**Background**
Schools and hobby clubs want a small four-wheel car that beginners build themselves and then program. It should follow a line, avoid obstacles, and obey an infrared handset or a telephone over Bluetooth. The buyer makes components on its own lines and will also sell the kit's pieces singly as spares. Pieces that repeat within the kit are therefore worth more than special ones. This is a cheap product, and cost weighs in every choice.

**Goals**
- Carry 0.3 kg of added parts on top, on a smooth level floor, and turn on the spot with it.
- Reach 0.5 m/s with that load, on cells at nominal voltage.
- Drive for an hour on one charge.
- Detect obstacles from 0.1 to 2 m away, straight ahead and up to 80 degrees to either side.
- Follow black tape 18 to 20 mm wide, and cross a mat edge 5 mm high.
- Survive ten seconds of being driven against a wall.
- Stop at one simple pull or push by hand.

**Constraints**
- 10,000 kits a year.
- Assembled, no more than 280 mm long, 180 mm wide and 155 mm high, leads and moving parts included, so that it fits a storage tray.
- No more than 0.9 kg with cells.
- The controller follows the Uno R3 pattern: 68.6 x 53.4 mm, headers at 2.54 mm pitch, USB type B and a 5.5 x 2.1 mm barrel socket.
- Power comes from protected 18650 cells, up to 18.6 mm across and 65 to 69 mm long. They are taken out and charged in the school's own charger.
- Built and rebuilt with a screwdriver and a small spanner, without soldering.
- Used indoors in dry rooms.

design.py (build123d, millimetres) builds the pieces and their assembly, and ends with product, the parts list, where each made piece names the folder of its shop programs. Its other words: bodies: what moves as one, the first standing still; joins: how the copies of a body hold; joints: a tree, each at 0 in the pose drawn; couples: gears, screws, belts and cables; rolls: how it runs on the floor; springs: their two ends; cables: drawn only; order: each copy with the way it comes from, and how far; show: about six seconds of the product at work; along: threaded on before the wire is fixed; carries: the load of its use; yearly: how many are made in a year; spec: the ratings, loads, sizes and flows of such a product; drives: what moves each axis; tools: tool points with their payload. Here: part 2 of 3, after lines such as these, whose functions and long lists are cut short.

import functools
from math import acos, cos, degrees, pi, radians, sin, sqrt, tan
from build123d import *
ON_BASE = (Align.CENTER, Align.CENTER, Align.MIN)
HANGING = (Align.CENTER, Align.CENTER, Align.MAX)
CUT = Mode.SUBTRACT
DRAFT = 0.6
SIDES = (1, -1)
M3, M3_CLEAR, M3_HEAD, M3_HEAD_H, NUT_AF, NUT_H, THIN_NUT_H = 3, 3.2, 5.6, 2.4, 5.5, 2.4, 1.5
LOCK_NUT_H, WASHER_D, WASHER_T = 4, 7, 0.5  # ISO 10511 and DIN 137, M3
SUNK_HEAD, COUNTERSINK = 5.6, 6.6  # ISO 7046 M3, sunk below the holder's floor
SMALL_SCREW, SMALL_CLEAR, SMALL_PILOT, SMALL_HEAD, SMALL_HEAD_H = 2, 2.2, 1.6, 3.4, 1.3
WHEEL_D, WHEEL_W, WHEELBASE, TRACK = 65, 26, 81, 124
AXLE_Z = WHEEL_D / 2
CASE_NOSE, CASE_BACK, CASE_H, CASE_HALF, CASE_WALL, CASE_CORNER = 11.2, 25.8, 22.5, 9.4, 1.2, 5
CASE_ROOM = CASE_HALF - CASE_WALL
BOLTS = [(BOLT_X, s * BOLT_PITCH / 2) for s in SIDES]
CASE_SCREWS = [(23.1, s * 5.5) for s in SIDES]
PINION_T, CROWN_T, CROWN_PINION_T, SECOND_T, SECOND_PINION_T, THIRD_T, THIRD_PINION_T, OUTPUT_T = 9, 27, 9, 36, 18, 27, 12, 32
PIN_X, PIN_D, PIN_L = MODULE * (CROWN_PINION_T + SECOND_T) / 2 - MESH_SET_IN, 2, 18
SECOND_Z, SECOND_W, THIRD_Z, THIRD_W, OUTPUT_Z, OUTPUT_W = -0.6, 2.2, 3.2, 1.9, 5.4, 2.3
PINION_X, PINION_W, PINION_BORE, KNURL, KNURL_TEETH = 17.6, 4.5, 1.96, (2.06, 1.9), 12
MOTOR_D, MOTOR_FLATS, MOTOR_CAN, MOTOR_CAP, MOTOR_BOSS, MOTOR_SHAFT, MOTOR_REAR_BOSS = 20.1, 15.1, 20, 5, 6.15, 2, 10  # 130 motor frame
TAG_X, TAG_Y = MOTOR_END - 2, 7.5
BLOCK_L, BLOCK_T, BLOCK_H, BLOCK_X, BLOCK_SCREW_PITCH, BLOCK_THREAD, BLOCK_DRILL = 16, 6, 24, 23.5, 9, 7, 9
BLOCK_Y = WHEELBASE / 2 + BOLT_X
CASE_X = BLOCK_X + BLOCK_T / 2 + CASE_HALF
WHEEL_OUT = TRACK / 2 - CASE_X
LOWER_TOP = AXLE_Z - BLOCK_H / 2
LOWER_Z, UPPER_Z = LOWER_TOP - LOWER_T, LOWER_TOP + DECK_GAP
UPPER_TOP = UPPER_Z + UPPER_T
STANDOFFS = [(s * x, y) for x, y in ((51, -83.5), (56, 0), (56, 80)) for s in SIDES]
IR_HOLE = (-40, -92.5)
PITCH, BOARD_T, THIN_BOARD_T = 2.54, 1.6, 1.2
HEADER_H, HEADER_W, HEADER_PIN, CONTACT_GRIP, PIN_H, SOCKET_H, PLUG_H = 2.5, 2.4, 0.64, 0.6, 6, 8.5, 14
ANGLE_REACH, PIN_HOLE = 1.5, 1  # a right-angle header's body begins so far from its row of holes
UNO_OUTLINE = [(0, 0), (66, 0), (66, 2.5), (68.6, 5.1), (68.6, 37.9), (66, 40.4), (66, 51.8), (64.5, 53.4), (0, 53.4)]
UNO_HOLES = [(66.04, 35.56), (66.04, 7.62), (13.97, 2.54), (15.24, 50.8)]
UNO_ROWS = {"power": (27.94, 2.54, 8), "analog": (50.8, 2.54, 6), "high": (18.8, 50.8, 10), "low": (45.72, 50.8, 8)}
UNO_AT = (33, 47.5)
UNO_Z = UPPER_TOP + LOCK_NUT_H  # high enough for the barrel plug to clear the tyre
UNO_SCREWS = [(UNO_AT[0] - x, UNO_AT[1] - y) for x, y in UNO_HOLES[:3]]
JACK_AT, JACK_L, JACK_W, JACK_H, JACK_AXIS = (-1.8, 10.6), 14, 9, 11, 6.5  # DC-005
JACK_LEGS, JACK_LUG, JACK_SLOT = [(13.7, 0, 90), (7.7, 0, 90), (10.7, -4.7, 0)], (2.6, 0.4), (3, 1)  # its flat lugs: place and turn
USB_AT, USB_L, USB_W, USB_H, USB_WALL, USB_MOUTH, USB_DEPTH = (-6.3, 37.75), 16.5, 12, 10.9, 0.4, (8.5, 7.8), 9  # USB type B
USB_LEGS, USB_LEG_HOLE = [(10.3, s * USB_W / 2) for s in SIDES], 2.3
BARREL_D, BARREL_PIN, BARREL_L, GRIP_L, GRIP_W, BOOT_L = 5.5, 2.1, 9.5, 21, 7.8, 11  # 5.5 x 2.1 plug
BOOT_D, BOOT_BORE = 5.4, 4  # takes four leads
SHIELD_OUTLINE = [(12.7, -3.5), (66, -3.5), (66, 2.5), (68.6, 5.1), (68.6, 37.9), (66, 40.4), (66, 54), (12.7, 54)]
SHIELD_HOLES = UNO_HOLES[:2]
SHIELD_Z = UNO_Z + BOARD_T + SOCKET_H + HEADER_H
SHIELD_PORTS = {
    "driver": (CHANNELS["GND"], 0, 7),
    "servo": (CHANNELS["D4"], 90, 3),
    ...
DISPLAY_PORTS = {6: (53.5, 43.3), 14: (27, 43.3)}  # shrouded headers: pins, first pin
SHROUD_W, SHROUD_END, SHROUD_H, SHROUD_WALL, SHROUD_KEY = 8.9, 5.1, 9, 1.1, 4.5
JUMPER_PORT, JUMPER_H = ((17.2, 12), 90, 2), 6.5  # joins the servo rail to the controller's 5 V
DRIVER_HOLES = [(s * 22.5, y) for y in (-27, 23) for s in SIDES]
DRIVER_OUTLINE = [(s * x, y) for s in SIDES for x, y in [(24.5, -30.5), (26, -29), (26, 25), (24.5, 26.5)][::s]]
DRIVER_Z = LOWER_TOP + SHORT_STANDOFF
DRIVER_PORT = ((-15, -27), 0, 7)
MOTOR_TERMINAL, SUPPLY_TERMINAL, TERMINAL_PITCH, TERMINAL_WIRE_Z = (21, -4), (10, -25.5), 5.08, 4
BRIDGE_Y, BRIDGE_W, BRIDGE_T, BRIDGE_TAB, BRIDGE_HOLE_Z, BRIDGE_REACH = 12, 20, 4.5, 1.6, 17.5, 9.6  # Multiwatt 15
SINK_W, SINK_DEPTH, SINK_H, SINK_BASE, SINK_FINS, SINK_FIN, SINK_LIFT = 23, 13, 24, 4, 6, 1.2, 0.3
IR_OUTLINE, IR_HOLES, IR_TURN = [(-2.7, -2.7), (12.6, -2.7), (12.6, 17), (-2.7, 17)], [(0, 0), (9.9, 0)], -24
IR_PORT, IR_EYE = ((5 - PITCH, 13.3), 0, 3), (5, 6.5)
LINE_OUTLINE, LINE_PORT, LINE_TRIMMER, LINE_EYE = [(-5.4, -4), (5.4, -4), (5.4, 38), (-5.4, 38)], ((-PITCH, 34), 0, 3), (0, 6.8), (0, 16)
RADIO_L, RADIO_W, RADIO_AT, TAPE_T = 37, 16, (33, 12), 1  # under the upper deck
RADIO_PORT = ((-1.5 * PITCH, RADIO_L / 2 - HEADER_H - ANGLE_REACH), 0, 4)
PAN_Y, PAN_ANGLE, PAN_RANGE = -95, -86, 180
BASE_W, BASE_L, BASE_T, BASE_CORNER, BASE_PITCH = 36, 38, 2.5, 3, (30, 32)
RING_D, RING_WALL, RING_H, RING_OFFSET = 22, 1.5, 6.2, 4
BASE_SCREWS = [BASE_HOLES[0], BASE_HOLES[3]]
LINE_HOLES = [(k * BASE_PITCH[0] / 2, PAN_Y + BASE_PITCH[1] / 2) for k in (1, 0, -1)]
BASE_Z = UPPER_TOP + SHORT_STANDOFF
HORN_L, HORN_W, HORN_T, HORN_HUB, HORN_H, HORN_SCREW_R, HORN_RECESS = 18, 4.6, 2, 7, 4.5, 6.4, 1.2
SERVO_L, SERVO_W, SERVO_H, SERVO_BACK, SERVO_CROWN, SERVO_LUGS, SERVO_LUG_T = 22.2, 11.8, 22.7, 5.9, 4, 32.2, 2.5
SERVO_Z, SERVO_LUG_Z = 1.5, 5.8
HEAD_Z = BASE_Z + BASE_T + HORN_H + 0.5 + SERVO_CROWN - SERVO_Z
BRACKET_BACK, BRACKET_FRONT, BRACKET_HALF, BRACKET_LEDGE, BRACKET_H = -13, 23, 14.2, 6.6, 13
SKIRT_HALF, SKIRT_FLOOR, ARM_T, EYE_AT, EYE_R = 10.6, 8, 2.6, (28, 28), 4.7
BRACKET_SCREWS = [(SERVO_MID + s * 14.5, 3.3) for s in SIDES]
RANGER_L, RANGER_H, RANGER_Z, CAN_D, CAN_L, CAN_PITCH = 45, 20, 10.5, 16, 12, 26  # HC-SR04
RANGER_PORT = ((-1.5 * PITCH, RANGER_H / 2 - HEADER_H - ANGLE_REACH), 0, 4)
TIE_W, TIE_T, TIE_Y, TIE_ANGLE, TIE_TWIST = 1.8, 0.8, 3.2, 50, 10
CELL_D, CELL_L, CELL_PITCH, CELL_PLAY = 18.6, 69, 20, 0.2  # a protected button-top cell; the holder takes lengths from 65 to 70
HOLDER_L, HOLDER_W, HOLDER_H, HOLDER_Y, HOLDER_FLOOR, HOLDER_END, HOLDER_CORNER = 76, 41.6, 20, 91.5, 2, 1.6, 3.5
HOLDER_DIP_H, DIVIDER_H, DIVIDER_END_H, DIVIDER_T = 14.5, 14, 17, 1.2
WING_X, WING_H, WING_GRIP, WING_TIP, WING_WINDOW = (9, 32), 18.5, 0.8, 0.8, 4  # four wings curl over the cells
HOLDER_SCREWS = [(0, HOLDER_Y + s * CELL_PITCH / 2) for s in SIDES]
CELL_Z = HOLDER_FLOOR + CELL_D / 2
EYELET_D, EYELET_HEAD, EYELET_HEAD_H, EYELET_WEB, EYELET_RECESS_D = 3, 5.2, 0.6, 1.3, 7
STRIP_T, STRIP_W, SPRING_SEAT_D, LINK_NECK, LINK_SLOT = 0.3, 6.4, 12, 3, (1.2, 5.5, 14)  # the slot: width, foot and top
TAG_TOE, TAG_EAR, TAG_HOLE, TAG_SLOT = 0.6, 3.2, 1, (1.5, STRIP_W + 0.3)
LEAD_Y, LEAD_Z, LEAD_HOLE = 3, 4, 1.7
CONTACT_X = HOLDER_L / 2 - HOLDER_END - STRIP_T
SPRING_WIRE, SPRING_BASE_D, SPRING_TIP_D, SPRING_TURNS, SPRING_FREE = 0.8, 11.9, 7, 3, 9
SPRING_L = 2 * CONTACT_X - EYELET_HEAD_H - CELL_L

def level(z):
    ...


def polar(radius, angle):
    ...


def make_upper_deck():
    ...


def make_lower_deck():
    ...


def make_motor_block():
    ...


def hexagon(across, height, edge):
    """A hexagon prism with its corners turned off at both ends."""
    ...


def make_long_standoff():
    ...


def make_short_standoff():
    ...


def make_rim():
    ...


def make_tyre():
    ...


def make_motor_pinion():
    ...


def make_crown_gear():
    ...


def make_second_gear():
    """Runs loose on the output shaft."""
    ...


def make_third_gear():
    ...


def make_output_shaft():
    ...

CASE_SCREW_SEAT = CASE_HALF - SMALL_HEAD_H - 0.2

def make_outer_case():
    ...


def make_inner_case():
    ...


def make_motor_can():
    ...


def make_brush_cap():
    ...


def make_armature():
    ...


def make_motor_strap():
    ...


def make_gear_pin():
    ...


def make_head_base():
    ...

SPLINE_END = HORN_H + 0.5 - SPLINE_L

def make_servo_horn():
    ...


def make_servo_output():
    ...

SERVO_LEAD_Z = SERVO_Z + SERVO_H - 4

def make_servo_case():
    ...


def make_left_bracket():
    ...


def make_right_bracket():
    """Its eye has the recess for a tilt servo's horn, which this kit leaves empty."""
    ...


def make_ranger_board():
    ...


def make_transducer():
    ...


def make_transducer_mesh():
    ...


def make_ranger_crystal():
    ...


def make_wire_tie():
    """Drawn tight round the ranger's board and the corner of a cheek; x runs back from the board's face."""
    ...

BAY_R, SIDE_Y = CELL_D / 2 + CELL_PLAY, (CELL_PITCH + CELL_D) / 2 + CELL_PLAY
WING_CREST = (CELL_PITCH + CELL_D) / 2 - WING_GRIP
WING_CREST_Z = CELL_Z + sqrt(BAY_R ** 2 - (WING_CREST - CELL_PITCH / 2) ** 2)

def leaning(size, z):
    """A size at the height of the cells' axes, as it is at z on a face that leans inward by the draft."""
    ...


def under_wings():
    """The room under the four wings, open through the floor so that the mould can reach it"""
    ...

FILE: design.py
def holder_wings():
    tip = (WING_CREST + WING_TIP, WING_H)
    with BuildPart() as wings:
        with BuildSketch(Plane.YZ):
            with BuildLine():
                side = Polyline(tip, (WING_CREST + 0.05, WING_H), (WING_CREST, WING_CREST_Z), (WING_CREST, CELL_Z), (HOLDER_W / 2, CELL_Z), (leaning(HOLDER_W / 2, HOLDER_DIP_H), HOLDER_DIP_H))
                TangentArc(side @ 1, tip, tangent=side % 1)
            make_face()
        extrude(amount=HOLDER_L / 2)
        with BuildSketch(Plane.XZ) as outline:
            near, far = WING_X
            Polygon((near, CELL_Z), (far, CELL_Z), (far, HOLDER_DIP_H), (far - 1.5, WING_H), (near + 1.5, WING_H), (near, HOLDER_DIP_H), align=None)
            fillet(outline.vertices().group_by(Axis.Y)[-1], 2)
        extrude(amount=HOLDER_W, both=True, mode=Mode.INTERSECT)
        mirror(about=Plane.YZ)
        mirror(about=Plane.XZ)
    return wings.part


def make_cell_holder():
    inner, lean = HOLDER_L / 2 - HOLDER_END, tan(radians(DRAFT))
    rise = (CELL_Z - HOLDER_FLOOR) * lean
    with BuildPart() as holder:
        with BuildSketch():
            RectangleRounded(2 * leaning(HOLDER_L / 2, 0), 2 * leaning(HOLDER_W / 2, 0), 1.2)
        extrude(amount=HOLDER_H, taper=DRAFT)
        with BuildSketch(Plane.YZ):
            RectangleRounded(HOLDER_W + 0.4, 2 * HOLDER_H, HOLDER_CORNER)
        extrude(amount=HOLDER_L, both=True, mode=Mode.INTERSECT)
        # Two bays; the divider runs up to the wall that carries the plus and minus tags, and keeps them apart
        near, far = DIVIDER_T / 2 + rise, SIDE_Y - rise
        with BuildSketch(level(HOLDER_FLOOR)):
            with GridLocations(0, near + far, 1, 2):
                Rectangle(2 * (inner - rise), far - near)
        extrude(amount=HOLDER_H, taper=-DRAFT, mode=CUT)
        # The divider rises toward its ends; the side walls are low but for their wings
        with BuildSketch(Plane.XZ) as dip:
            wall = inner + (DIVIDER_END_H - CELL_Z) * lean
            edge = [(inner - 11, DIVIDER_H), (inner - 5, DIVIDER_END_H), (wall, DIVIDER_END_H), (wall + HOLDER_H * lean, DIVIDER_END_H + HOLDER_H)]
            Polygon(*[(-x, z) for x, z in edge[::-1]], *edge, align=None)
            fillet([v for v in dip.vertices() if abs(v.X) < inner], 6)
        extrude(amount=DIVIDER_T, both=True, mode=CUT)
        with BuildSketch(*[Plane.XZ.offset(s * SIDE_Y) for s in SIDES]) as notch:
            wall = inner + (HOLDER_DIP_H - CELL_Z) * lean
            edge = [(wall, HOLDER_DIP_H), (wall + HOLDER_H * lean, HOLDER_DIP_H + HOLDER_H)]
            Polygon(*[(-x, z) for x, z in edge[::-1]], *edge, align=None)
            fillet(notch.vertices().group_by(Axis.Y)[0], 2)
        extrude(amount=3, both=True, mode=CUT)
        add(holder_wings())
        add(under_wings(), mode=CUT)
        with Locations(*[(0, y - HOLDER_Y, HOLDER_FLOOR) for _, y in HOLDER_SCREWS]):
            CounterSinkHole(M3_CLEAR / 2, COUNTERSINK / 2, counter_sink_angle=90)
        # Eyelet holes, sunk on the outside
        for end in SIDES:
            with BuildSketch(Plane.YZ.offset(end * (inner + EYELET_WEB))), Locations((0, CELL_Z)), GridLocations(CELL_PITCH, 0, 2, 1):
                Circle(EYELET_RECESS_D / 2)
            extrude(amount=end * HOLDER_END, mode=CUT)
        with BuildSketch(Plane.YZ), Locations((0, CELL_Z)), GridLocations(CELL_PITCH, 0, 2, 1):
            Circle(EYELET_D / 2 + 0.05)
        extrude(amount=HOLDER_L, both=True, mode=CUT)
        # A close hole for each lead, and a slot in the floor for each tag's toe
        with BuildSketch(Plane.YZ.offset(inner - 1)), Locations((0, LEAD_Z)), GridLocations(2 * LEAD_Y, 0, 2, 1):
            Circle(LEAD_HOLE / 2)
        extrude(amount=2 * HOLDER_END, mode=CUT)
        with BuildSketch(level(HOLDER_FLOOR)), Locations((inner - rise - TAG_SLOT[0] / 2, 0)), GridLocations(0, CELL_PITCH, 1, 2):
            Rectangle(*TAG_SLOT)
        extrude(amount=HOLDER_FLOOR, dir=(0, 0, -1), taper=DRAFT, mode=CUT)
        # The link passes the divider behind a slot in the other end wall
        width, foot, top = LINK_SLOT
        with BuildSketch(Plane.XZ):
            wall = [(-inner - (z - CELL_Z) * lean, z) for z in (foot, HOLDER_H)]
            Polygon(wall[0], (width - inner, foot), (width - inner + 0.2, HOLDER_H), wall[1], align=None)
        extrude(amount=DIVIDER_T, both=True, mode=CUT)
        with BuildSketch(Plane.YZ.offset(0.5 - inner)), Locations((0, (foot + top) / 2)):
            SlotOverall(top - foot - 1, width, rotation=90)
        extrude(amount=-2 * HOLDER_END, mode=CUT)
    return holder.part


def make_cell_link():
    """Joins the cells in series: the seat of a spring at one end, a plus contact at the other."""
    with BuildPart() as link:
        with BuildSketch():
            Rectangle(CELL_PITCH, LINK_NECK)
            for s, d in zip(SIDES, (SPRING_SEAT_D, STRIP_W)):
                with Locations((s * CELL_PITCH / 2, 0)):
                    Circle(d / 2)
                    Circle(EYELET_D / 2 + 0.05, mode=CUT)
        extrude(amount=STRIP_T)
    return link.part


TAG_EAR_AT = (CELL_Z - LEAD_Z, CELL_PITCH / 2 - LEAD_Y)


def tag_sketch(seat, side):
    """x runs down from the eyelet to the toe, which stands in the floor and keeps the tag from turning; the lead is soldered through the ear."""
    down, reach = TAG_EAR_AT
    with BuildSketch() as tag:
        with Locations(((CELL_Z - TAG_TOE - 1) / 2, 0)):
            RectangleRounded(CELL_Z - TAG_TOE + 1, STRIP_W, 0.5)
        Circle(seat / 2)
        SlotCenterPoint((down, side * reach / 2), (down, side * reach), TAG_EAR)
        Circle(EYELET_D / 2 + 0.05, mode=CUT)
        with Locations((down, side * reach)):
            Circle(TAG_HOLE / 2, mode=CUT)
    return tag.sketch


def make_solder_tag():
    with BuildPart() as tag:
        extrude(tag_sketch(STRIP_W + 0.6, 1), STRIP_T, dir=(0, 0, 1))
    return tag.part


def make_spring_tag():
    with BuildPart() as tag:
        extrude(tag_sketch(SPRING_SEAT_D, -1), STRIP_T, dir=(0, 0, 1))
    return tag.part


@functools.cache
def make_eyelet(wire=0.0):
    """Its head bears on z = wire: on the contact, or on a spring's eye. Its tail is split and rolled over outside the wall."""
    tail = -STRIP_T - EYELET_WEB
    with BuildPart() as eyelet:
        with Locations((0, 0, wire)):
            Cylinder(EYELET_HEAD / 2, EYELET_HEAD_H, align=ON_BASE)
            Cylinder(EYELET_D / 2, wire - tail, align=HANGING)
        with Locations((0, 0, tail)):
            Cylinder(EYELET_HEAD / 2, EYELET_HEAD_H, align=HANGING)
        fillet(eyelet.edges().group_by(Axis.Z)[0] + eyelet.edges().group_by(Axis.Z)[-1], 0.45)
        with Locations((0, 0, tail)), PolarLocations(EYELET_D / 2 + 0.2, 5):
            Box(2, 0.5, 1, align=(Align.MIN, Align.CENTER, Align.MAX), mode=CUT)
        Hole(EYELET_D / 2 - 0.4)
    return eyelet.part


def make_cell_spring():
    """As the cell presses it: the eye, a flat spiral out to the base, and the cone's turns, of which the first rides over the spiral."""
    eye, base, tip = (EYELET_D + 0.1 + SPRING_WIRE) / 2, (SPRING_BASE_D - SPRING_WIRE) / 2, (SPRING_TIP_D - SPRING_WIRE) / 2
    cone = lambda turns, height: (1.5 + turns, base + (tip - base) * turns / SPRING_TURNS, height)
    stations = [(0, eye, 0), (0.75, eye, 0), (1.25, base, 0), cone(0, 0), cone(0.5, SPRING_WIRE + 0.1), cone(SPRING_TURNS - 0.5, SPRING_L - SPRING_WIRE), cone(SPRING_TURNS, SPRING_L - SPRING_WIRE)]
    points = []
    for (t0, r0, z0), (t1, r1, z1) in zip(stations, stations[1:]):
        steps = round(16 * (t1 - t0))
        for f in (k / steps for k in range(steps)):
            eased = f if t1 - t0 > 0.5 else (1 - cos(pi * f)) / 2
            points.append((*polar(r0 + (r1 - r0) * (f if z1 else eased), 2 * pi * (t0 + (t1 - t0) * f)), SPRING_WIRE / 2 + z0 + (z1 - z0) * eased))
    with BuildPart() as spring:
        with BuildLine():
            wire = Spline(*points)
        with BuildSketch(Plane(wire @ 0, z_dir=wire % 0)):
            Circle(SPRING_WIRE / 2)
        sweep()
    return spring.part


def make_cell():
    with BuildPart() as cell:
        Cylinder(CELL_D / 2, CELL_L - 1.2, align=ON_BASE)
        chamfer(cell.edges().filter_by(GeomType.CIRCLE), 0.4)
        Cylinder(3.3, CELL_L, align=ON_BASE)
    return cell.part


# Boards and what plugs into them


def pin_holes(port):
    (x, y), _, pins = port
    return Locations(*[(x + k * PITCH, y) for k in range(pins)])


def bare_board(outline, holes, thickness, port=None):
    with BuildPart() as board:
        with BuildSketch():
            Polygon(*outline, align=None)
            with Locations(*holes):
                Circle(M3_CLEAR / 2, mode=CUT)
            if port:
                with pin_holes(port):
                    Circle(PIN_HOLE / 2, mode=CUT)
        extrude(amount=thickness)
    return board.part


def jack_lugs():
    return Locations(*[Location((x, y), turn) for x, y, turn in JACK_LEGS])


def make_controller_board():
    with BuildPart() as board:
        add(bare_board(UNO_OUTLINE, UNO_HOLES, BOARD_T))
        with BuildSketch(), Locations(JACK_AT), jack_lugs():
            SlotOverall(*JACK_SLOT)
        extrude(amount=BOARD_T, mode=CUT)
        with Locations(USB_AT), Locations(*USB_LEGS):
            Hole(USB_LEG_HOLE / 2)
    return board.part


def make_shield_board():
    return bare_board(SHIELD_OUTLINE, SHIELD_HOLES, BOARD_T)


def make_driver_board():
    return bare_board(DRIVER_OUTLINE, DRIVER_HOLES, BOARD_T)


def make_receiver_board():
    return bare_board(IR_OUTLINE, IR_HOLES, THIN_BOARD_T, IR_PORT)


def make_line_board():
    return bare_board(LINE_OUTLINE, [(0, 0)], THIN_BOARD_T, LINE_PORT)


def row(pins, z=0.0):
    return Locations(*[(k * PITCH, 0, z) for k in range(pins)])


def strip(pins, height):
    with BuildPart() as body:
        with Locations(((pins - 1) * PITCH / 2, 0, 0)):
            Box((pins - 1) * PITCH + HEADER_W, HEADER_W, height, align=ON_BASE)
    return body.part


@functools.cache
def make_header(pins):
    with BuildPart() as header:
        add(strip(pins, HEADER_H))
        with row(pins, HEADER_H):
            Box(HEADER_PIN, HEADER_PIN, PIN_H, align=ON_BASE)
    return header.part


@functools.cache
def make_angle_header(pins):
    """Its legs leave the back of the body and bend toward +y, into the board."""
    with BuildPart() as header:
        add(make_header(pins))
        with row(pins):
            Box(HEADER_PIN, HEADER_PIN, ANGLE_REACH + HEADER_PIN / 2, align=HANGING)
        with row(pins, -ANGLE_REACH):
            Box(HEADER_PIN, HEADER_W / 2 + BOARD_T, HEADER_PIN, align=(Align.CENTER, Align.MIN, Align.CENTER))
    return header.part


@functools.cache
def make_socket(pins):
    with BuildPart() as socket:
        add(strip(pins, SOCKET_H))
        with row(pins, SOCKET_H):
            Box(CONTACT_GRIP, CONTACT_GRIP, PIN_H + 0.5, align=HANGING, mode=CUT)
    return socket.part


@functools.cache
def make_plug(pins):
    with BuildPart() as plug:
        add(strip(pins, PLUG_H))
        with row(pins):
            Box(CONTACT_GRIP, CONTACT_GRIP, PIN_H + 0.5, align=ON_BASE, mode=CUT)
        with row(pins, PLUG_H):
            Box(1.7, 1.7, 2, align=HANGING, mode=CUT)
        with row(pins, PLUG_H / 2 + 1), Locations((0, HEADER_W / 2, 0)):
            Box(1.4, 0.6, 4, mode=CUT)
    return plug.part


def make_jumper():
    with BuildPart() as jumper:
        add(strip(2, JUMPER_H))
        with row(2):
            Box(CONTACT_GRIP, CONTACT_GRIP, JUMPER_H, align=ON_BASE, mode=CUT)
    return jumper.part


def make_box_header(pins):
    """Two rows in a keyed shroud, from the first pin along x."""
    span = (pins // 2 - 1) * PITCH
    with BuildPart() as header:
        with Locations((span / 2, PITCH / 2, 0)):
            Box(span + 2 * SHROUD_END, SHROUD_W, SHROUD_H, align=ON_BASE)
            with Locations((0, 0, HEADER_H)):
                Box(span + 2 * (SHROUD_END - SHROUD_WALL), SHROUD_W - 2 * SHROUD_WALL, SHROUD_H, align=ON_BASE, mode=CUT)
                Box(SHROUD_KEY, SHROUD_W, SHROUD_H, align=(Align.CENTER, Align.MAX, Align.MIN), mode=CUT)
                with GridLocations(PITCH, PITCH, pins // 2, 2):
                    Box(HEADER_PIN, HEADER_PIN, PIN_H, align=ON_BASE)
    return header.part


def make_usb_socket():
    """Its mouth is on x = 0."""
    mouth = Locations((0, USB_H / 2))
    with BuildPart() as usb:
        Box(USB_L, USB_W, USB_H, align=(Align.MIN, Align.CENTER, Align.MIN))
        fillet(usb.edges().filter_by(Axis.X).group_by(Axis.Z)[-1], 2 * USB_WALL)
        with BuildSketch(Plane.YZ), mouth:
            Rectangle(USB_W - 2 * USB_WALL, USB_H - 2 * USB_WALL)
        extrude(amount=USB_WALL, mode=CUT)
        with BuildSketch(Plane.YZ) as room:
            with mouth:
                Rectangle(*USB_MOUTH)
            chamfer(room.vertices().group_by(Axis.Y)[-1], 1.5)
            with mouth:
                Rectangle(5.6, 3.2, mode=CUT)
        extrude(amount=USB_DEPTH, mode=CUT)
        with Locations(*[(x, y * (1 - USB_WALL / USB_W)) for x, y in USB_LEGS]):
            Box(1.5, USB_WALL, BOARD_T + 0.4, align=HANGING)
    return usb.part


def make_power_jack():
    with BuildPart() as jack:
        with BuildSketch(Plane.YZ):
            with Locations((0, JACK_AXIS)):
                Circle(JACK_W / 2 - 0.2)
            Rectangle(JACK_W - 0.4, JACK_AXIS, align=(Align.CENTER, Align.MIN))
        extrude(amount=JACK_L)
        Box(3.5, JACK_W, JACK_H, align=(Align.MIN, Align.CENTER, Align.MIN))
        with jack_lugs():
            Box(*JACK_LUG, BOARD_T + 1, align=HANGING)
            Box(JACK_LUG[0], 1, 2, align=ON_BASE)
        with BuildSketch(Plane.YZ):
            with Locations((0, JACK_AXIS)):
                Circle(BARREL_D / 2 - 0.015)
                Circle(BARREL_PIN / 2, mode=CUT)
        extrude(amount=BARREL_L - 1, mode=CUT)
    return jack.part


def make_power_plug():
    with BuildPart() as plug:
        Cylinder(BARREL_D / 2, BARREL_L, align=HANGING)
        Cylinder(BARREL_PIN / 2, BARREL_L, align=HANGING, mode=CUT)
        Cylinder(GRIP_W / 2 - 0.4, 3, align=ON_BASE)
        with BuildSketch(level(3)) as grip:
            Rectangle(GRIP_W, GRIP_W)
            chamfer(grip.vertices(), 1.8)
        extrude(amount=GRIP_L - 3, taper=1)
        with Locations((0, 0, GRIP_L)):
            Cone(BOOT_D / 2 + 0.2, BOOT_D / 2, BOOT_L, align=ON_BASE)
        for k in range(5):
            with Locations((0, 0, GRIP_L + 1.2 + 2.2 * k)):
                Cylinder(3.7 - 0.1 * k, 1, align=ON_BASE)
        with Locations((0, 0, GRIP_L + BOOT_L)):
            Cylinder(BOOT_BORE / 2, BOOT_L + GRIP_L / 2, align=HANGING, mode=CUT)
    return plug.part


def make_bridge_chip():
    """Stands with the back of its tab on y = 0."""
    with BuildPart() as chip:
        with BuildSketch(Plane.YZ):
            Polygon((-BRIDGE_T, 4), (0, 4), (0, BRIDGE_HOLE_Z + 3), (-BRIDGE_TAB, BRIDGE_HOLE_Z + 3), (-BRIDGE_TAB, 14), (-BRIDGE_T, 14), align=None)
        extrude(amount=BRIDGE_W / 2, both=True)
        with Locations((0, 0.3 - BRIDGE_T, 0)), GridLocations(PITCH, 0, 7, 1):
            Box(0.7, 0.5, 4, align=ON_BASE)
        with Locations((0, -BRIDGE_T, 4)), GridLocations(PITCH, 0, 8, 1):
            Box(0.7, BRIDGE_REACH - BRIDGE_T + 0.25, 0.5, align=(Align.CENTER, Align.MAX, Align.MIN))
        with Locations((0, -BRIDGE_REACH, 0)), GridLocations(PITCH, 0, 8, 1):
            Box(0.7, 0.5, 4, align=ON_BASE)
        with BuildSketch(Plane.XZ):
            with Locations((0, BRIDGE_HOLE_Z)):
                Circle(1.85)
        extrude(amount=BRIDGE_T, mode=CUT)
    return chip.part


def sink_sketch():
    with BuildSketch() as section:
        Rectangle(SINK_W, SINK_BASE, align=(Align.CENTER, Align.MIN))
        with GridLocations((SINK_W - SINK_FIN) / (SINK_FINS - 1), 0, SINK_FINS, 1):
            Rectangle(SINK_FIN, SINK_DEPTH, align=(Align.CENTER, Align.MIN))
    return section.sketch


def make_heat_sink():
    with BuildPart() as sink:
        extrude(sink_sketch(), SINK_H, dir=(0, 0, 1))
        with BuildSketch(Plane.XZ):
            with Locations((0, BRIDGE_HOLE_Z - SINK_LIFT)):
                Circle(M3 / 2)
        extrude(amount=-SINK_BASE, mode=CUT)
    return sink.part


def make_infrared_eye():
    with BuildPart() as eye:
        with GridLocations(PITCH, 0, 3, 1):
            Box(0.5, 0.5, 3, align=ON_BASE)
        with Locations((0, 0, 3)):
            Box(6.6, 3.4, 7.4, align=ON_BASE)
        fillet(eye.edges().group_by(Axis.Z)[-1].filter_by(Axis.Y), 1)
        with Locations((0, -1.2, 7)):
            Sphere(2.3, rotation=(0, 0, 90))
    return eye.part


def make_radio_module():
    with BuildPart() as radio:
        Box(RADIO_W, RADIO_L, BOARD_T, align=ON_BASE)
        with pin_holes(RADIO_PORT):
            Hole(PIN_HOLE / 2)
        with Locations((0, -4, BOARD_T)):
            Box(13, 27, 0.9, align=ON_BASE)
            with Locations((0, 3, 0.9)), GridLocations(0, 9, 1, 2):
                Box(7, 7, 1, align=ON_BASE)
    return radio.part


def make_foam_tape():
    with BuildPart() as tape:
        Box(RADIO_W - 2, RADIO_L - 10, TAPE_T, align=ON_BASE)
    return tape.part


# Screws and nuts


def cross_recess(size, top):
    with BuildPart() as recess:
        for turn in (0, 90):
            with BuildSketch(Plane.XZ.rotated((0, 0, turn))):
                Polygon((-size / 2, top), (-size / 8, top - size / 2), (size / 8, top - size / 2), (size / 2, top), align=None)
            extrude(amount=size / 9, both=True)
    return recess.part


@functools.cache
def make_screw(length, d=M3, head=M3_HEAD, head_h=M3_HEAD_H):
    with BuildPart() as screw:
        Cylinder(head / 2, head_h, align=ON_BASE)
        fillet(screw.edges().sort_by(Axis.Z)[-1], head_h / 2)
        Cylinder(d / 2, length, align=HANGING)
        chamfer(screw.edges().sort_by(Axis.Z)[0], d / 9)
        add(cross_recess(d, head_h), mode=CUT)
    return screw.part


def make_small_screw(length):
    return make_screw(length, SMALL_SCREW, SMALL_HEAD, SMALL_HEAD_H)


def make_sunk_screw(length):
    with BuildPart() as screw:
        Cylinder(M3 / 2, length, align=HANGING)
        Cone(M3 / 2, SUNK_HEAD / 2, (SUNK_HEAD - M3) / 2, align=HANGING)
        add(cross_recess(M3, 0), mode=CUT)
    return screw.part


@functools.cache
def make_nut(height=NUT_H):
    with BuildPart() as nut:
        add(hexagon(NUT_AF, height, 0.3))
        Hole(M3 / 2)
    return nut.part


def make_lock_nut():
    with BuildPart() as nut:
        add(make_nut())
        with Locations((0, 0, NUT_H)):
            Cylinder(NUT_AF / 2 - 0.15, LOCK_NUT_H - NUT_H, align=ON_BASE)
        chamfer(nut.edges().sort_by(Axis.Z)[-1], 0.4)
        Hole(M3 / 2)
    return nut.part


def make_wave_washer():
    with BuildPart() as washer:
        Cylinder(WASHER_D / 2, WASHER_T, align=ON_BASE)
        Hole(M3_CLEAR / 2)
    return washer.part


# Where everything stands

CORNERS = {"front left": (1, -1), "front right": (-1, -1), "rear left": (1, 1), "rear right": (-1, 1)}
DRIVES = [Plane((s * CASE_X, e * WHEELBASE / 2, AXLE_Z), x_dir=(0, e, 0), z_dir=(s, 0, 0)).location for s, e in CORNERS.values()]
BLOCK_SCREWS = [(s * BLOCK_X, e * BLOCK_Y + k * BLOCK_SCREW_PITCH / 2) for s, e in CORNERS.values() for k in SIDES]
WHEEL_SEAT = Pos(0, 0, WHEEL_OUT)
FLIP = Rot(180, 0, 0)
UNO = Pos(*UNO_AT, UNO_Z) * Rot(0, 0, 180)
SHIELD = Pos(*UNO_AT, SHIELD_Z) * Rot(0, 0, 180)
DRIVER = Pos(0, 0, DRIVER_Z)
RECEIVER = Pos(*IR_HOLE, UPPER_TOP + NUT_H) * Rot(0, 0, IR_TURN)
LINES = [Pos(x, y, LOWER_Z - THIN_NUT_H) * Rot(0, 180, 0) for x, y in LINE_HOLES]
RADIO = Pos(*RADIO_AT, UPPER_Z - TAPE_T) * Rot(0, 180, 0)
BASE = Pos(0, PAN_Y, BASE_Z)
HORN = BASE * Pos(RING_OFFSET, 0, BASE_T)
HEAD = Pos(RING_OFFSET, PAN_Y, HEAD_Z) * Rot(0, 0, PAN_ANGLE - 90)
RANGER = HEAD * Plane((BRACKET_FRONT, 0, RANGER_Z), x_dir=(0, 1, 0), z_dir=(1, 0, 0)).location
HOLDER = Pos(0, HOLDER_Y, UPPER_TOP)
JACK = UNO * Pos(*JACK_AT, BOARD_T)
POWER_PLUG = JACK * Pos(-1, 0, JACK_AXIS) * Rot(0, -90, 0)
BRIDGE = DRIVER * Pos(0, BRIDGE_Y, BOARD_T)


def upright(board, port):
    (x, y), turn, _ = port
    return board * Pos(x, y, BOARD_T) * Rot(0, 0, turn)


def lying(board, port, face):
    """A right-angle header on the board's face at that height: its pins point along the board's y."""
    x, y = port[0]
    return board * Pos(x, y + ANGLE_REACH, face + HEADER_W / 2) * Rot(-90, 0, 0)


def contact(end, cell):
    """On the inner face of the holder's end wall, which leans by its draft; z into the holder."""
    return HOLDER * Plane((end * (CONTACT_X + STRIP_T), cell * CELL_PITCH / 2, CELL_Z), x_dir=(0, 1, 0), z_dir=(-end, 0, tan(radians(DRAFT)))).location


def bay(end, cell):
    """Where a cell's minus end stands, z toward its plus end."""
    return HOLDER * Plane((end * (CONTACT_X - SPRING_L), cell * CELL_PITCH / 2, CELL_Z), x_dir=(0, 1, 0), z_dir=(-end, 0, 0)).location


# Each header that carries a plug: its place, its pins, and the piece that it is soldered to
PORTS = {f"shield {name}": (upright(SHIELD, port), port[2], "Shield board-1") for name, port in SHIELD_PORTS.items()}
PORTS["driver"] = (upright(DRIVER, DRIVER_PORT), 7, "Driver board-1")
ANGLED = {"receiver": (lying(RECEIVER, IR_PORT, THIN_BOARD_T), 3, "Receiver board-1"),
          **{f"line {k}": (lying(at, LINE_PORT, THIN_BOARD_T), 3, f"Line board-{k}") for k, at in enumerate(LINES, 1)},
          "radio": (lying(RADIO, RADIO_PORT, BOARD_T), 4, "Radio module-1"),
          "ranger": (lying(RANGER * Rot(0, 180, 0), RANGER_PORT, 0), 4, "Ranger board-1")}
PORTS |= ANGLED
PORTS_OF = {pins: [name for name, port in PORTS.items() if port[1] == pins] for pins in (3, 4, 7)}
UPRIGHT_OF = {pins: [name for name in names if name not in ANGLED] for pins, names in PORTS_OF.items()}
ANGLED_OF = {pins: [name for name in PORTS_OF[pins] if name in ANGLED] for pins in (3, 4)}
ROWS_OF = {pins: [(x, y) for x, y, n in UNO_ROWS.values() if n == pins] for pins in (6, 8, 10)}
# The front cell's plus lies to the right, the rear cell's to the left; springs press on the minus ends
MINUS_ENDS, PLUS_ENDS = [(1, -1), (-1, 1)], [(-1, -1), (1, 1)]

if __name__ == "__main__":
    rim, tyre, block, nut, thin_nut = make_rim(), make_tyre(), make_motor_block(), make_nut(), make_nut(THIN_NUT_H)
    lock_nut, washer = make_lock_nut(), make_wave_washer()
    outer_case, inner_case, strap, pin = make_outer_case(), make_inner_case(), make_motor_strap(), make_gear_pin()
    can, cap, armature, pinion = make_motor_can(), make_brush_cap(), make_armature(), make_motor_pinion()
    crown, second, third, shaft = make_crown_gear(), make_second_gear(), make_third_gear(), make_output_shaft()
    long_post, short_post, line_board = make_long_standoff(), make_short_standoff(), make_line_board()
    transducer, mesh, tie = make_transducer(), make_transducer_mesh(), make_wire_tie()
    spring, cell, sunk_screw = make_cell_spring(), make_cell(), make_sunk_screw(8)
    assembly = Compound(children=[
        Pos(0, 0, LOWER_Z) * make_lower_deck(),  # Lower deck-1
        Pos(0, 0, UPPER_Z) * make_upper_deck(),  # Upper deck-1
        *[Pos(x, y, LOWER_TOP) * long_post for x, y in STANDOFFS],  # Long standoff
        *[Pos(x, y, LOWER_Z - NUT_H) * nut for x, y in STANDOFFS],  # Standoff nut
        *[Pos(x, y, UPPER_TOP) * make_screw(8) for x, y in STANDOFFS],  # Deck screw
        *[Pos(s * BLOCK_X, e * BLOCK_Y, LOWER_TOP) * block for s, e in CORNERS.values()],  # Motor block
        *[Pos(x, y, LOWER_Z - WASHER_T) * washer for x, y in BLOCK_SCREWS],  # Block washer
        *[Pos(x, y, LOWER_Z - WASHER_T) * FLIP * make_screw(10) for x, y in BLOCK_SCREWS],  # Block screw

        *[at * Pos(x, y, CASE_HALF) * make_screw(30) for at in DRIVES for x, y in BOLTS],  # Motor bolt
        *[at * Pos(x, y, -CASE_HALF - BLOCK_T) * FLIP * lock_nut for at in DRIVES for x, y in BOLTS],  # Motor nut
        *[at * outer_case for at in DRIVES],  # Outer case
        *[at * FLIP * inner_case for at in DRIVES],  # Inner case
        *[at * Pos(x, y, CASE_SCREW_SEAT) * make_small_screw(14) for at in DRIVES for x, y in CASE_SCREWS],  # Case screw
        *[at * Pos(PIN_X, 0, -CASE_ROOM) * pin for at in DRIVES],  # Gear pin
        *[at * can for at in DRIVES],  # Motor can
        *[at * cap for at in DRIVES],  # Brush cap
        *[at * armature for at in DRIVES],  # Armature
        *[at * strap for at in DRIVES],  # Motor strap
        *[at * Pos(PINION_X, 0, 0) * Rot(0, 90, 0) * pinion for at in DRIVES],  # Motor pinion
        *[at * Pos(PIN_X, 0, 0) * crown for at in DRIVES],  # Crown gear
        *[at * second for at in DRIVES],  # Second gear
        *[at * Pos(PIN_X, 0, 0) * third for at in DRIVES],  # Third gear
        *[at * shaft for at in DRIVES],  # Output shaft
        *[at * WHEEL_SEAT * rim for at in DRIVES],  # Rim
        *[at * WHEEL_SEAT * tyre for at in DRIVES],  # Tyre
        DRIVER * make_driver_board(),  # Driver board-1
        BRIDGE * make_bridge_chip(),  # Bridge chip-1
        BRIDGE * Pos(0, 0, SINK_LIFT) * make_heat_sink(),  # Heat sink-1
        BRIDGE * Pos(0, -BRIDGE_TAB, BRIDGE_HOLE_Z) * Rot(90, 0, 0) * make_screw(5),  # Sink screw-1
        *[Pos(x, y, LOWER_TOP) * short_post for x, y in DRIVER_HOLES],  # Short standoff
        *[Pos(x, y, UPPER_TOP) * short_post for x, y in BASE_SCREWS],  # Short standoff
        *[Pos(x, y, DRIVER_Z + BOARD_T) * make_screw(16) for x, y in DRIVER_HOLES],  # Post screw
        *[Pos(x, y, BASE_Z + BASE_T) * make_screw(16) for x, y in BASE_SCREWS],  # Post screw
        *[Pos(x, y, LOWER_Z - NUT_H) * nut for x, y in DRIVER_HOLES],  # Post nut
        *[Pos(x, y, UPPER_Z - NUT_H) * nut for x, y in BASE_SCREWS],  # Post nut
        *[at * line_board for at in LINES],  # Line board
        *[at * Pos(0, 0, THIN_BOARD_T) * make_screw(10) for at in LINES],  # Line screw
        *[at * Pos(0, 0, -THIN_NUT_H) * thin_nut for at in LINES],  # Line spacer nut
        *[Pos(x, y, LOWER_TOP) * nut for x, y in LINE_HOLES],  # Line nut
        UNO * make_controller_board(),  # Controller board-1
        JACK * make_power_jack(),  # Power jack-1
        UNO * Pos(*USB_AT, BOARD_T) * make_usb_socket(),  # USB socket-1
        POWER_PLUG * make_power_plug(),  # Power plug-1
        *[UNO * Pos(x, y, BOARD_T) * make_socket(6) for x, y in ROWS_OF[6]],  # Socket 6
        *[UNO * Pos(x, y, BOARD_T) * make_socket(8) for x, y in ROWS_OF[8]],  # Socket 8
        *[UNO * Pos(x, y, BOARD_T) * make_socket(10) for x, y in ROWS_OF[10]],  # Socket 10
        SHIELD * make_shield_board(),  # Shield board-1
        *[SHIELD * Pos(x, y, 0) * FLIP * make_header(6) for x, y in ROWS_OF[6]],  # Shield pins 6
        *[SHIELD * Pos(x, y, 0) * FLIP * make_header(8) for x, y in ROWS_OF[8]],  # Shield pins 8
        *[SHIELD * Pos(x, y, 0) * FLIP * make_header(10) for x, y in ROWS_OF[10]],  # Shield pins 10
        *[PORTS[name][0] * make_header(3) for name in UPRIGHT_OF[3]],  # Header 3
        *[PORTS[name][0] * make_header(4) for name in UPRIGHT_OF[4]],  # Header 4
        *[PORTS[name][0] * make_header(7) for name in UPRIGHT_OF[7]],  # Header 7
        *[PORTS[name][0] * make_angle_header(3) for name in ANGLED_OF[3]],  # Angle header 3
        *[PORTS[name][0] * make_angle_header(4) for name in ANGLED_OF[4]],  # Angle header 4
        *[PORTS[name][0] * Pos(0, 0, HEADER_H) * make_plug(3) for name in PORTS_OF[3]],  # Plug 3
        *[PORTS[name][0] * Pos(0, 0, HEADER_H) * make_plug(4) for name in PORTS_OF[4]],  # Plug 4
        *[PORTS[name][0] * Pos(0, 0, HEADER_H) * make_plug(7) for name in PORTS_OF[7]],  # Plug 7
        SHIELD * Pos(*DISPLAY_PORTS[6], BOARD_T) * make_box_header(6),  # Box header 6-1
        SHIELD * Pos(*DISPLAY_PORTS[14], BOARD_T) * make_box_header(14),  # Box header 14-1
        upright(SHIELD, JUMPER_PORT) * make_header(2),  # Header 2-1
        upright(SHIELD, JUMPER_PORT) * Pos(0, 0, HEADER_H) * make_jumper(),  # Jumper-1
        RECEIVER * make_receiver_board(),  # Receiver board-1
        RECEIVER * Pos(*IR_EYE, THIN_BOARD_T) * make_infrared_eye(),  # Infrared eye-1
        *[Pos(x, y, UPPER_Z) * FLIP * make_screw(12) for x, y in UNO_SCREWS],  # Board screw
        *[Pos(x, y, UPPER_TOP) * lock_nut for x, y in UNO_SCREWS],  # Spacer nut
        RECEIVER * Pos(0, 0, THIN_BOARD_T) * make_screw(10),  # Receiver screw-1
        Pos(*IR_HOLE, UPPER_TOP) * nut,  # Receiver nut-1
        *[Pos(x, y, UNO_Z + BOARD_T) * nut for x, y in UNO_SCREWS],  # Board nut
        Pos(*IR_HOLE, UPPER_Z - NUT_H) * nut,  # Board nut-4
        RADIO * make_radio_module(),  # Radio module-1
        RADIO * Pos(0, 0, -TAPE_T) * make_foam_tape(),  # Foam tape-1
        BASE * make_head_base(),  # Head base-1
        HORN * make_servo_horn(),  # Servo horn-1
        HORN * Pos(0, 0, SPLINE_END) * make_servo_output(),  # Servo output-1
        HORN * FLIP * make_small_screw(6),  # Horn screw-1
        *[HORN * Pos(*polar(HORN_SCREW_R, k * pi / 2), -BASE_T) * FLIP * make_small_screw(5) for k in range(4)],  # Base screw
        HEAD * make_servo_case(),  # Servo case-1
        HEAD * make_left_bracket(),  # Left bracket-1
        HEAD * make_right_bracket(),  # Right bracket-1
        *[HEAD * Pos(x, SKIRT_FLOOR, z) * Rot(-90, 0, 0) * make_small_screw(14) for x, z in BRACKET_SCREWS],  # Bracket screw
        RANGER * make_ranger_board(),  # Ranger board-1
        *[RANGER * Pos(s * CAN_PITCH / 2, 0, BOARD_T) * transducer for s in SIDES],  # Transducer
        *[RANGER * Pos(s * CAN_PITCH / 2, 0, BOARD_T + CAN_L - 1.2) * mesh for s in SIDES],  # Transducer mesh
        RANGER * Pos(0, -4.5, BOARD_T) * make_ranger_crystal(),  # Ranger crystal-1
        *[HEAD * Pos(BRACKET_FRONT + BOARD_T, s * TIE_Y, 0) * Rot(0, 0, 180 - s * TIE_ANGLE) * tie for s in SIDES],  # Wire tie
        HOLDER * make_cell_holder(),  # Cell holder-1
        *[Pos(x, y, UPPER_TOP + HOLDER_FLOOR - (COUNTERSINK - SUNK_HEAD) / 2) * sunk_screw for x, y in HOLDER_SCREWS],  # Holder screw
        *[Pos(x, y, UPPER_Z - NUT_H) * nut for x, y in HOLDER_SCREWS],  # Holder nut
        contact(-1, 0) * make_cell_link(),  # Cell link-1
        contact(1, 1) * Rot(0, 0, 90) * make_solder_tag(),  # Solder tag-1
        contact(1, -1) * Rot(0, 0, 90) * make_spring_tag(),  # Spring tag-1
        *[contact(*place) * Pos(0, 0, STRIP_T) * make_eyelet() for place in PLUS_ENDS],  # Eyelet
        *[contact(*place) * Pos(0, 0, STRIP_T) * make_eyelet(SPRING_WIRE) for place in MINUS_ENDS],  # Spring eyelet
        *[contact(*place) * Pos(0, 0, STRIP_T) * spring for place in MINUS_ENDS],  # Cell spring
        *[bay(*place) * cell for place in MINUS_ENDS],  # Cell
    ])


def spot(frame, *point):
    return [round(v, 3) for v in (frame * Pos(*point)).position]


def way(frame, *direction):
    return [round(v, 4) for v in (frame * Pos(*direction)).position - frame.position]


def copies(name, *numbers):
    return [f"{name}-{n}" for n in numbers]


def header_of(port):
    pins = PORTS[port][1]
    kind, ports = ("Angle header", ANGLED_OF) if port in ANGLED else ("Header", UPRIGHT_OF)
    return f"{kind} {pins}-{ports[pins].index(port) + 1}"


def plug_of(port):
    pins = PORTS[port][1]
    return f"Plug {pins}-{PORTS_OF[pins].index(port) + 1}"


# Wiring. A route is a list of (body, point, direction, step from one wire to the next).

CHASSIS = "chassis"


def loom(colours, d, route):
    middle = (len(colours) - 1) / 2
    return [{"d": d, "finish": f"{colour} plastic",
             "through": [[body, [round(p + (k - middle) * s, 2) for p, s in zip(point, step)], list(heading)] for body, point, heading, step in route]}
            for k, colour in enumerate(colours)]


def at_plug(port, leaving=True, order=1, body=CHASSIS):
    frame, pins, _ = PORTS[port]
    return body, spot(frame, (pins - 1) * PITCH / 2, 0, HEADER_H + PLUG_H - 0.5), way(frame, 0, 0, 1 if leaving else -1), way(frame, order * PITCH, 0, 0)


def through(start, stations, end):
    """Stations are (point, step) or (point, step, direction); a missing direction follows the neighbours."""
    points = [start[1], *(s[0] for s in stations), end[1]]
    heading = lambda k: [round(v, 2) for v in ((Vector(points[k + 1]) - Vector(points[k])).normalized() + (Vector(points[k + 2]) - Vector(points[k + 1])).normalized())]
    return [start, *[(CHASSIS, s[0], s[2] if len(s) > 2 else heading(k), s[1]) for k, s in enumerate(stations)], end]


def motor_leads(s, e):
    """From the motor's two tags, over the gearbox, to the terminal of its side. A rear motor lies turned over, so its colours cross at the terminal."""
    leads = []
    for colour, upper in (("#c8281e", 1), ("black", -1)):
        tag = (s * (CASE_X - MOTOR_FLATS / 2 - 2), e * (WHEELBASE / 2 + TAG_X), AXLE_Z + upper * TAG_Y)
        pole = MOTOR_TERMINAL[1] + upper * e * TERMINAL_PITCH / 2
        rise = [((s * 20.5, e * 87, 43.5), NONE)] if upper > 0 else [((s * 19.5, e * 88.5, 31), NONE), ((s * 19, e * 85, 42.5), NONE)]
        over = [((s * 24, e * (77 - upper), 47.5), NONE), ((s * (33 + upper), e * 58, 46.5), NONE), ((s * (36 + upper), e * 28, 46), NONE), ((s * (37 + upper), pole + e * 9, 37), NONE)]
        terminal = (s * (MOTOR_TERMINAL[0] + 4), pole + e * 0.7, DRIVER_Z + BOARD_T + TERMINAL_WIRE_Z)
        leads += loom([colour], WIRE_D, through((CHASSIS, tag, (-s, 0, 0), NONE), rise + over, (CHASSIS, terminal, (-s, 0, 0), NONE)))
    return leads


def line_lead(k):
    x, far = -3 - 2.2 * k, LINE_HOLES[k - 1][0]
    stations = [((x + 2, 36, 100), NONE, (0, 1, 0)), ((x + 2, 55, 86), NONE), ((x + 4, 62, 62), NONE, (0, 0, -1)), ((x + 4, 63, 19), NONE, (0, 0, -1)),
                ((x + 4, 53, 10), NONE, (0, -1, 0)), ((far, -5, 12), NONE, (0, -1, 0))]
    return loom(["black"], SHEATH_D, through(at_plug(f"shield line {k}"), stations, at_plug(f"line {k}", False)))


def on_head(point, heading):
    return "head", spot(HEAD, *point), way(HEAD, *heading), way(HEAD, 0, -WIRE_D, 0)


def in_bundle(layer, step, heading):
    """A station under the twist tie, where flat leads lie one on another."""
    return (BUNDLE[0], BUNDLE[1], BUNDLE[2] + layer * (WIRE_D + 0.1)), step, heading


def fused(minus, plus):
    """The plus lead in three lengths: up to its fuse, the fuse in its sleeve, and on to the barrel plug."""
    path = plus["through"]
    return [minus, plus | {"through": path[:2]}, plus | {"d": FUSE_D, "finish": "black plastic", "through": path[1:3]}, plus | {"through": path[2:]}]


def twist_tie():
    turns = [k * pi / 2 for k in range(10)]
    return loom(["white"], TWIST_D, [(CHASSIS, (BUNDLE[0] + BUNDLE_R * cos(a), BUNDLE[1] + TWIST_D * (a / pi / 1.5 - 1.5), BUNDLE[2] + BUNDLE_R * sin(a)),
                                      (round(-sin(a)), 0.05, round(cos(a))), NONE) for a in turns])


WIRE_D, SUPPLY_D, SHEATH_D, TWIST_D = 1.3, 1.6, 1.8, 1.2  # 24 AWG, 22 AWG, fine cores in one sheath
FUSE_D, FUSE_L = 3.2, 12  # an axial 5 A fuse, sleeved with its two soldered joints
BUNDLE, BUNDLE_R = (9.5, -33, 92.5), 4.3
NONE, ACROSS, BACK = (0, 0, 0), (WIRE_D, 0, 0), (-WIRE_D, 0, 0)
PAIR_X, PAIR_Y, PAIR_FORWARD = (SUPPLY_D, 0, 0), (0, SUPPLY_D, 0), (0, -SUPPLY_D, 0)
TAIL_X, TAIL_Y, TAIL_Z = spot(POWER_PLUG, 0, 0, GRIP_L + BOOT_L - 0.5)

# Rails and leads:
#   7.4 V, up to 4.6 A: two cells in series, with a 5 A fuse in the plus lead, and only the cells' own cut-outs against deep discharge;
#     red and black leads to the barrel plug, where they are twisted and soldered at the factory to the pair for the driver's supply terminal.
#   5 V, 0.4 A with the head sweeping, 0.8 A with its servo stalled: the controller's regulator, through the shield, to the ranger,
#     line sensors and radio, and through the shield's jumper to the servo (0.65 A stalled) and the receiver.
#   5 V, 0.5 A: the driver's own regulator, for the bridge's logic.
#   Right motors: bridge A; left motors: bridge B; a red and a black lead to each motor. A bridge bears 2 A and drops 1.4 V + 1.15 ohm;
#     its two motors, stalled on full cells, draw 1.9 A.
#   Bridge inputs: the seven-wire ribbon, with ground, IN4 to IN1 on D10 to D7, and ENB and ENA on D6 and D5, whose timer neither the servo
#     nor the receiver needs. Servo: D4. Receiver: D2. Line sensors: A3 to A5. Radio: D0 and D1.
#     Ranger, whose board stands upside down: ground (brown), echo on A1, trigger on A0, 5 V (grey).
#   There is no switch, brake or stop button. Pulling the barrel plug stops the car, since resistors on the driver then hold both enables low;
#     taking a cell out makes it dead. The cells are charged outside it; USB only loads programs.
CABLES = [
    *fused(*loom(["black", "#c8281e"], SUPPLY_D, through(
        (CHASSIS, spot(HOLDER, CONTACT_X, 0, LEAD_Z), (1, 0, 0), (0, 2 * LEAD_Y, 0)),
        [*[((HOLDER_L / 2 + 2 + x, HOLDER_Y, UPPER_TOP + LEAD_Z), (0, 2 * LEAD_Y, 0), (1, 0, 0)) for x in (0, FUSE_L)],
         ((62, 84, 67), (1.2, 1.2, 0.5)), ((65.5, 62, 65.5), PAIR_X), ((TAIL_X + 9, TAIL_Y + 9, TAIL_Z - 1), PAIR_X, (0.1, -1, 0.3))],
        (CHASSIS, (TAIL_X, TAIL_Y, TAIL_Z + SUPPLY_D / 2), (-1, 0, 0), PAIR_FORWARD)))),
    *loom(["black", "#c8281e"], SUPPLY_D, through(
        (CHASSIS, (TAIL_X, TAIL_Y, TAIL_Z - SUPPLY_D / 2), (1, 0, 0), PAIR_Y),
        [((TAIL_X + 8, TAIL_Y + 8, 69), (-SUPPLY_D, 0, 0), (0, 1, 0)), ((TAIL_X, TAIL_Y + 16, 69), PAIR_FORWARD, (-1, 0, 0)), ((34, 57, 68), PAIR_FORWARD, (-1, 0.1, -0.1)),
         ((BLOCK_X, 59, UPPER_TOP), PAIR_FORWARD, (0, 0, -1)), ((BLOCK_X, 59, UPPER_Z + 1), PAIR_FORWARD, (0, 0, -1)), ((19, 51, 48), PAIR_X, (-0.3, -1, 0)), ((17, 25, 46), PAIR_X),
         ((13, -30, 47), PAIR_X, (0, -1, 0)), ((9, -38, 39.5), (3.3, 0, 0), (-0.2, 0, -1))],
        (CHASSIS, (SUPPLY_TERMINAL[0] - TERMINAL_PITCH / 2, SUPPLY_TERMINAL[1] - 4, DRIVER_Z + BOARD_T + TERMINAL_WIRE_Z), (0, 1, 0), (TERMINAL_PITCH, 0, 0)))),
    *[lead for corner in CORNERS.values() for lead in motor_leads(*corner)],
    *loom(["black", "#1f9a6a", "#2a62d0", "#7a45b0", "grey", "#e6641e", "#c8281e"], WIRE_D, through(
        at_plug("shield driver"),
        [((-2, 8, 99), (-1.8, 0, 0), (0.2, -1, 0)), ((7, -14, 96), BACK), ((18.5, -33, 87), BACK), ((22, -50, 84), BACK), ((22, -62, 76), BACK), ((12, -60, 65), BACK), ((2, -54, 58), BACK, (-0.4, 0.4, -1)),
         ((-3, -46, 51), BACK, (-0.2, 1, 0)), ((-7, -34, 51.5), (-1.8, 0, 0), (0, 1, 0))],
        at_plug("driver", False, -1))),
    # The ranger's wires arch above all that the head sweeps
    *loom(["#7a4a32", "black", "white", "grey"], WIRE_D, through(
        at_plug("shield ranger"),
        [((6, 23, 102), (-1.6, 0, 0), (0.2, -1, 0.2)), ((11, 3, 103), BACK), ((11.5, -16, 99.5), BACK), in_bundle(1.5, BACK, (0.1, -1, 0)), ((14, -48, 98), (-0.9, 0, -1)), ((15.5, -59, 114), (0, -1.1, -0.8)),
         ((15, -68, 129), (0.8, -1, -0.4)), ((9, -79, 137), (1, -0.9, 0), (-0.4, -0.9, 0.1))],
        at_plug("ranger", False, -1, "head"))),
    # The servo's lead is folded under the tie, passes below the bracket, and rises behind it
    *loom(["#f08a1e", "#d8321e", "#8a3a22"], WIRE_D, [*through(
        at_plug("shield servo"),
        [((-16, 4, 100.5), ACROSS, (-0.1, -1, 0)), ((-13, -9, 96.5), ACROSS), ((-2, -20, 92.5), ACROSS), in_bundle(-0.5, ACROSS, (0.3, -1, 0)), ((10, -45.5, 84.5), ACROSS, (0, -1, 0)),
         ((9.5, -51.5, 90.5), ACROSS, (0, 0, 1)), ((9, -45.5, 96.5), ACROSS, (0, 1, 0)), in_bundle(0.5, ACROSS, (-0.3, 1, 0)), ((0, -17, 98.5), ACROSS, (-0.2, 1, 0)), ((-0.5, -11, 92.5), ACROSS, (0, 0, -1)),
         ((1, -17, 86.5), ACROSS, (0.3, -1, 0)), in_bundle(-1.5, ACROSS, (0.3, -1, 0)), ((10.5, -48, 77), ACROSS, (-0.1, -1, -0.5))],
        on_head((BRACKET_BACK - 9, 0, 4), (0.5, 0, 1))),
        on_head((BRACKET_BACK - 1.5, 0, BRACKET_H + 2), (0.6, 0, 1)), on_head((-SERVO_BACK, 0, SERVO_LEAD_Z), (1, 0, 0))]),
    *loom(["white", "#7a4a32", "black"], WIRE_D, through(
        at_plug("shield receiver"),
        [((-28, 14, 99.5), (0, -1, -0.9), (-1, 0.1, 0.1)), ((-46, 15, 97), (0.3, 0, -1.3)), ((-64, 13, 90.5), (0.9, 0, -1)), ((-76, 2, 83), (1, 0, -0.9)), ((-79, -14, 76), (0.8, 0.3, -1)), ((-69, -26, 71), (0.2, 0.6, -1.1)),
         ((-49, -30, 68), (0, 0.7, -1.1)), ((-27, -33, 65), (0, 0.7, -1.1)), ((-16.5, -44, 64), (1.1, 0, -0.7))],
        at_plug("receiver", False))),
    *twist_tie(),
    # Leads of the line sensors (three cores each) and the radio (four)
    *[lead for k in (1, 2, 3) for lead in line_lead(k)],
    *loom(["black"], SHEATH_D, through(
        at_plug("shield radio"),
        [((-16, 40, 100), NONE, (0.3, 1, 0)), ((-7, 60, 86), NONE), ((2, 66, 60), NONE, (0.2, 0, -1)), ((12, 65, 51), NONE, (1, 0.1, 0)), ((25, 65, 51), NONE, (1, -0.3, 0))],
        at_plug("radio", False))),
]

# Joints, gearing and order of assembly

STAGES = [  # body, its pieces, where its axis stands, which way it points, its ratio to the stage before, and the two that mesh
    ("third gear", ["Third gear"], (PIN_X, 0, THIRD_Z + THIRD_W), (0, 0, 1), -OUTPUT_T / THIRD_PINION_T, ("Third gear", "Output shaft")),
    ("second gear", ["Second gear"], (0, 0, SECOND_Z + SECOND_W), (0, 0, 1), -THIRD_T / SECOND_PINION_T, ("Second gear", "Third gear")),
    ("crown gear", ["Crown gear"], (PIN_X, 0, SECOND_Z), (0, 0, 1), -SECOND_T / CROWN_PINION_T, ("Crown gear", "Second gear")),
    ("rotor", ["Armature", "Motor pinion"], (CASE_BACK, 0, 0), (1, 0, 0), CROWN_T / PINION_T, ("Motor pinion", "Crown gear")),
]
UP, DOWN = [0, 0, 1], [0, 0, -1]
HEAD_PIECES = ["Servo case-1", "Left bracket-1", "Right bracket-1", *copies("Bracket screw", 1, 2), "Ranger board-1", *copies("Transducer", 1, 2),
               *copies("Transducer mesh", 1, 2), "Ranger crystal-1", *copies("Wire tie", 1, 2), header_of("ranger"), plug_of("ranger")]
STACK = [(pins, n) for pins, rows in ROWS_OF.items() for n in range(1, len(rows) + 1)]
bodies, joints, couples, drives, joins = {CHASSIS: [], "head": HEAD_PIECES}, [], [], [], []


def put(names, direction=None, travel=20, **words):
    return {"put": [names] if isinstance(names, str) else names, **({"from": direction, "travel": travel} if direction else {}), **words}


def group(name, *steps):
    return {"group": name, "steps": list(steps)}


def fit_port(port):
    return put(header_of(port), way(PORTS[port][0], *((0, -1, 0) if port in ANGLED else (0, 0, 1))), 10)


def plug_in(port, travel=8):
    return put(plug_of(port), way(PORTS[port][0], 0, 0, 1), travel)


drive_steps, wheel_steps = [], []
for n, (at, corner) in enumerate(zip(DRIVES, CORNERS), 1):
    wheel, pair = f"{corner} wheel", (2 * n - 1, 2 * n)
    out, inward, aft = way(at, 0, 0, 1), way(at, 0, 0, -1), way(at, 1, 0, 0)
    bodies[wheel] = [f"Output shaft-{n}", f"Rim-{n}", f"Tyre-{n}"]
    joints.append({"name": wheel, "type": "hinge", "on": CHASSIS, "moves": wheel, "at": spot(at, 0, 0, 0), "axis": out})
    before = wheel
    for stage, names, point, axis, ratio, meshing in STAGES:
        body = f"{corner} {stage}"
        bodies[body] = [f"{name}-{n}" for name in names]
        joints.append({"name": body, "type": "hinge", "on": CHASSIS, "moves": body, "at": spot(at, *point), "axis": way(at, *axis)})
        couples.append({"follows": body, "drive": before, "ratio": ratio, "between": [f"{name}-{n}" for name in meshing]})
        before = body
    # The gearmotor's rating at 6 V; stalled, the bridge's drop leaves 0.045 to 0.055 N m, and turning on the spot with the payload takes 0.038
    drives.append({"joint": wheel, "by": [f"Motor can-{n}", f"Armature-{n}"], "rated": 0.04, "peak": 0.08, "speed": 1200})
    # The tyre needs no join: it is stretched over the rim, a bead on each side of the band
    joins += [[f"Motor pinion-{n}", f"Armature-{n}", "press"], [f"Rim-{n}", f"Output shaft-{n}", "press"],
              [f"Motor strap-{n}", f"Outer case-{n}", "snap"], [f"Motor strap-{n}", f"Inner case-{n}", "snap"]]
    drive_steps += [
        group(f"motor {n}", put([f"Motor can-{n}", f"Brush cap-{n}", f"Armature-{n}"]), put(f"Motor pinion-{n}", way(at, -1, 0, 0), 8)),
        group(f"gearmotor {n}", put(f"Inner case-{n}"), put(f"Gear pin-{n}", out), put(f"Crown gear-{n}", out), put(f"Second gear-{n}", out), put(f"Third gear-{n}", out),
              put(f"Output shaft-{n}", out, 32), put(f"Outer case-{n}", out, 22), put(copies("Case screw", *pair), out), put(f"@motor {n}", aft, 22), put(f"Motor strap-{n}", aft, 28),
              put(f"Motor block-{n}", inward), put(copies("Motor bolt", *pair), out, 32), put(copies("Motor nut", *pair), inward, 8)),
        put(f"@gearmotor {n}", UP, 30), put(copies("Block washer", *pair), DOWN, 8), put(copies("Block screw", *pair), DOWN, 12)]
    wheel_steps += [group(f"wheel {n}", put(f"Rim-{n}"), put(f"Tyre-{n}", out, 30)), put(f"@wheel {n}", out, 30)]

joints.append({"name": "pan", "type": "hinge", "on": CHASSIS, "moves": "head", "at": spot(HEAD, 0, 0, SERVO_Z - SERVO_CROWN / 2), "axis": UP,
               "range": [-PAN_RANGE / 2 - PAN_ANGLE, PAN_RANGE / 2 - PAN_ANGLE]})
drives.append({"joint": "pan", "by": ["Servo case-1", "Servo output-1"], "rated": 0.06, "peak": 0.18, "speed": 500})
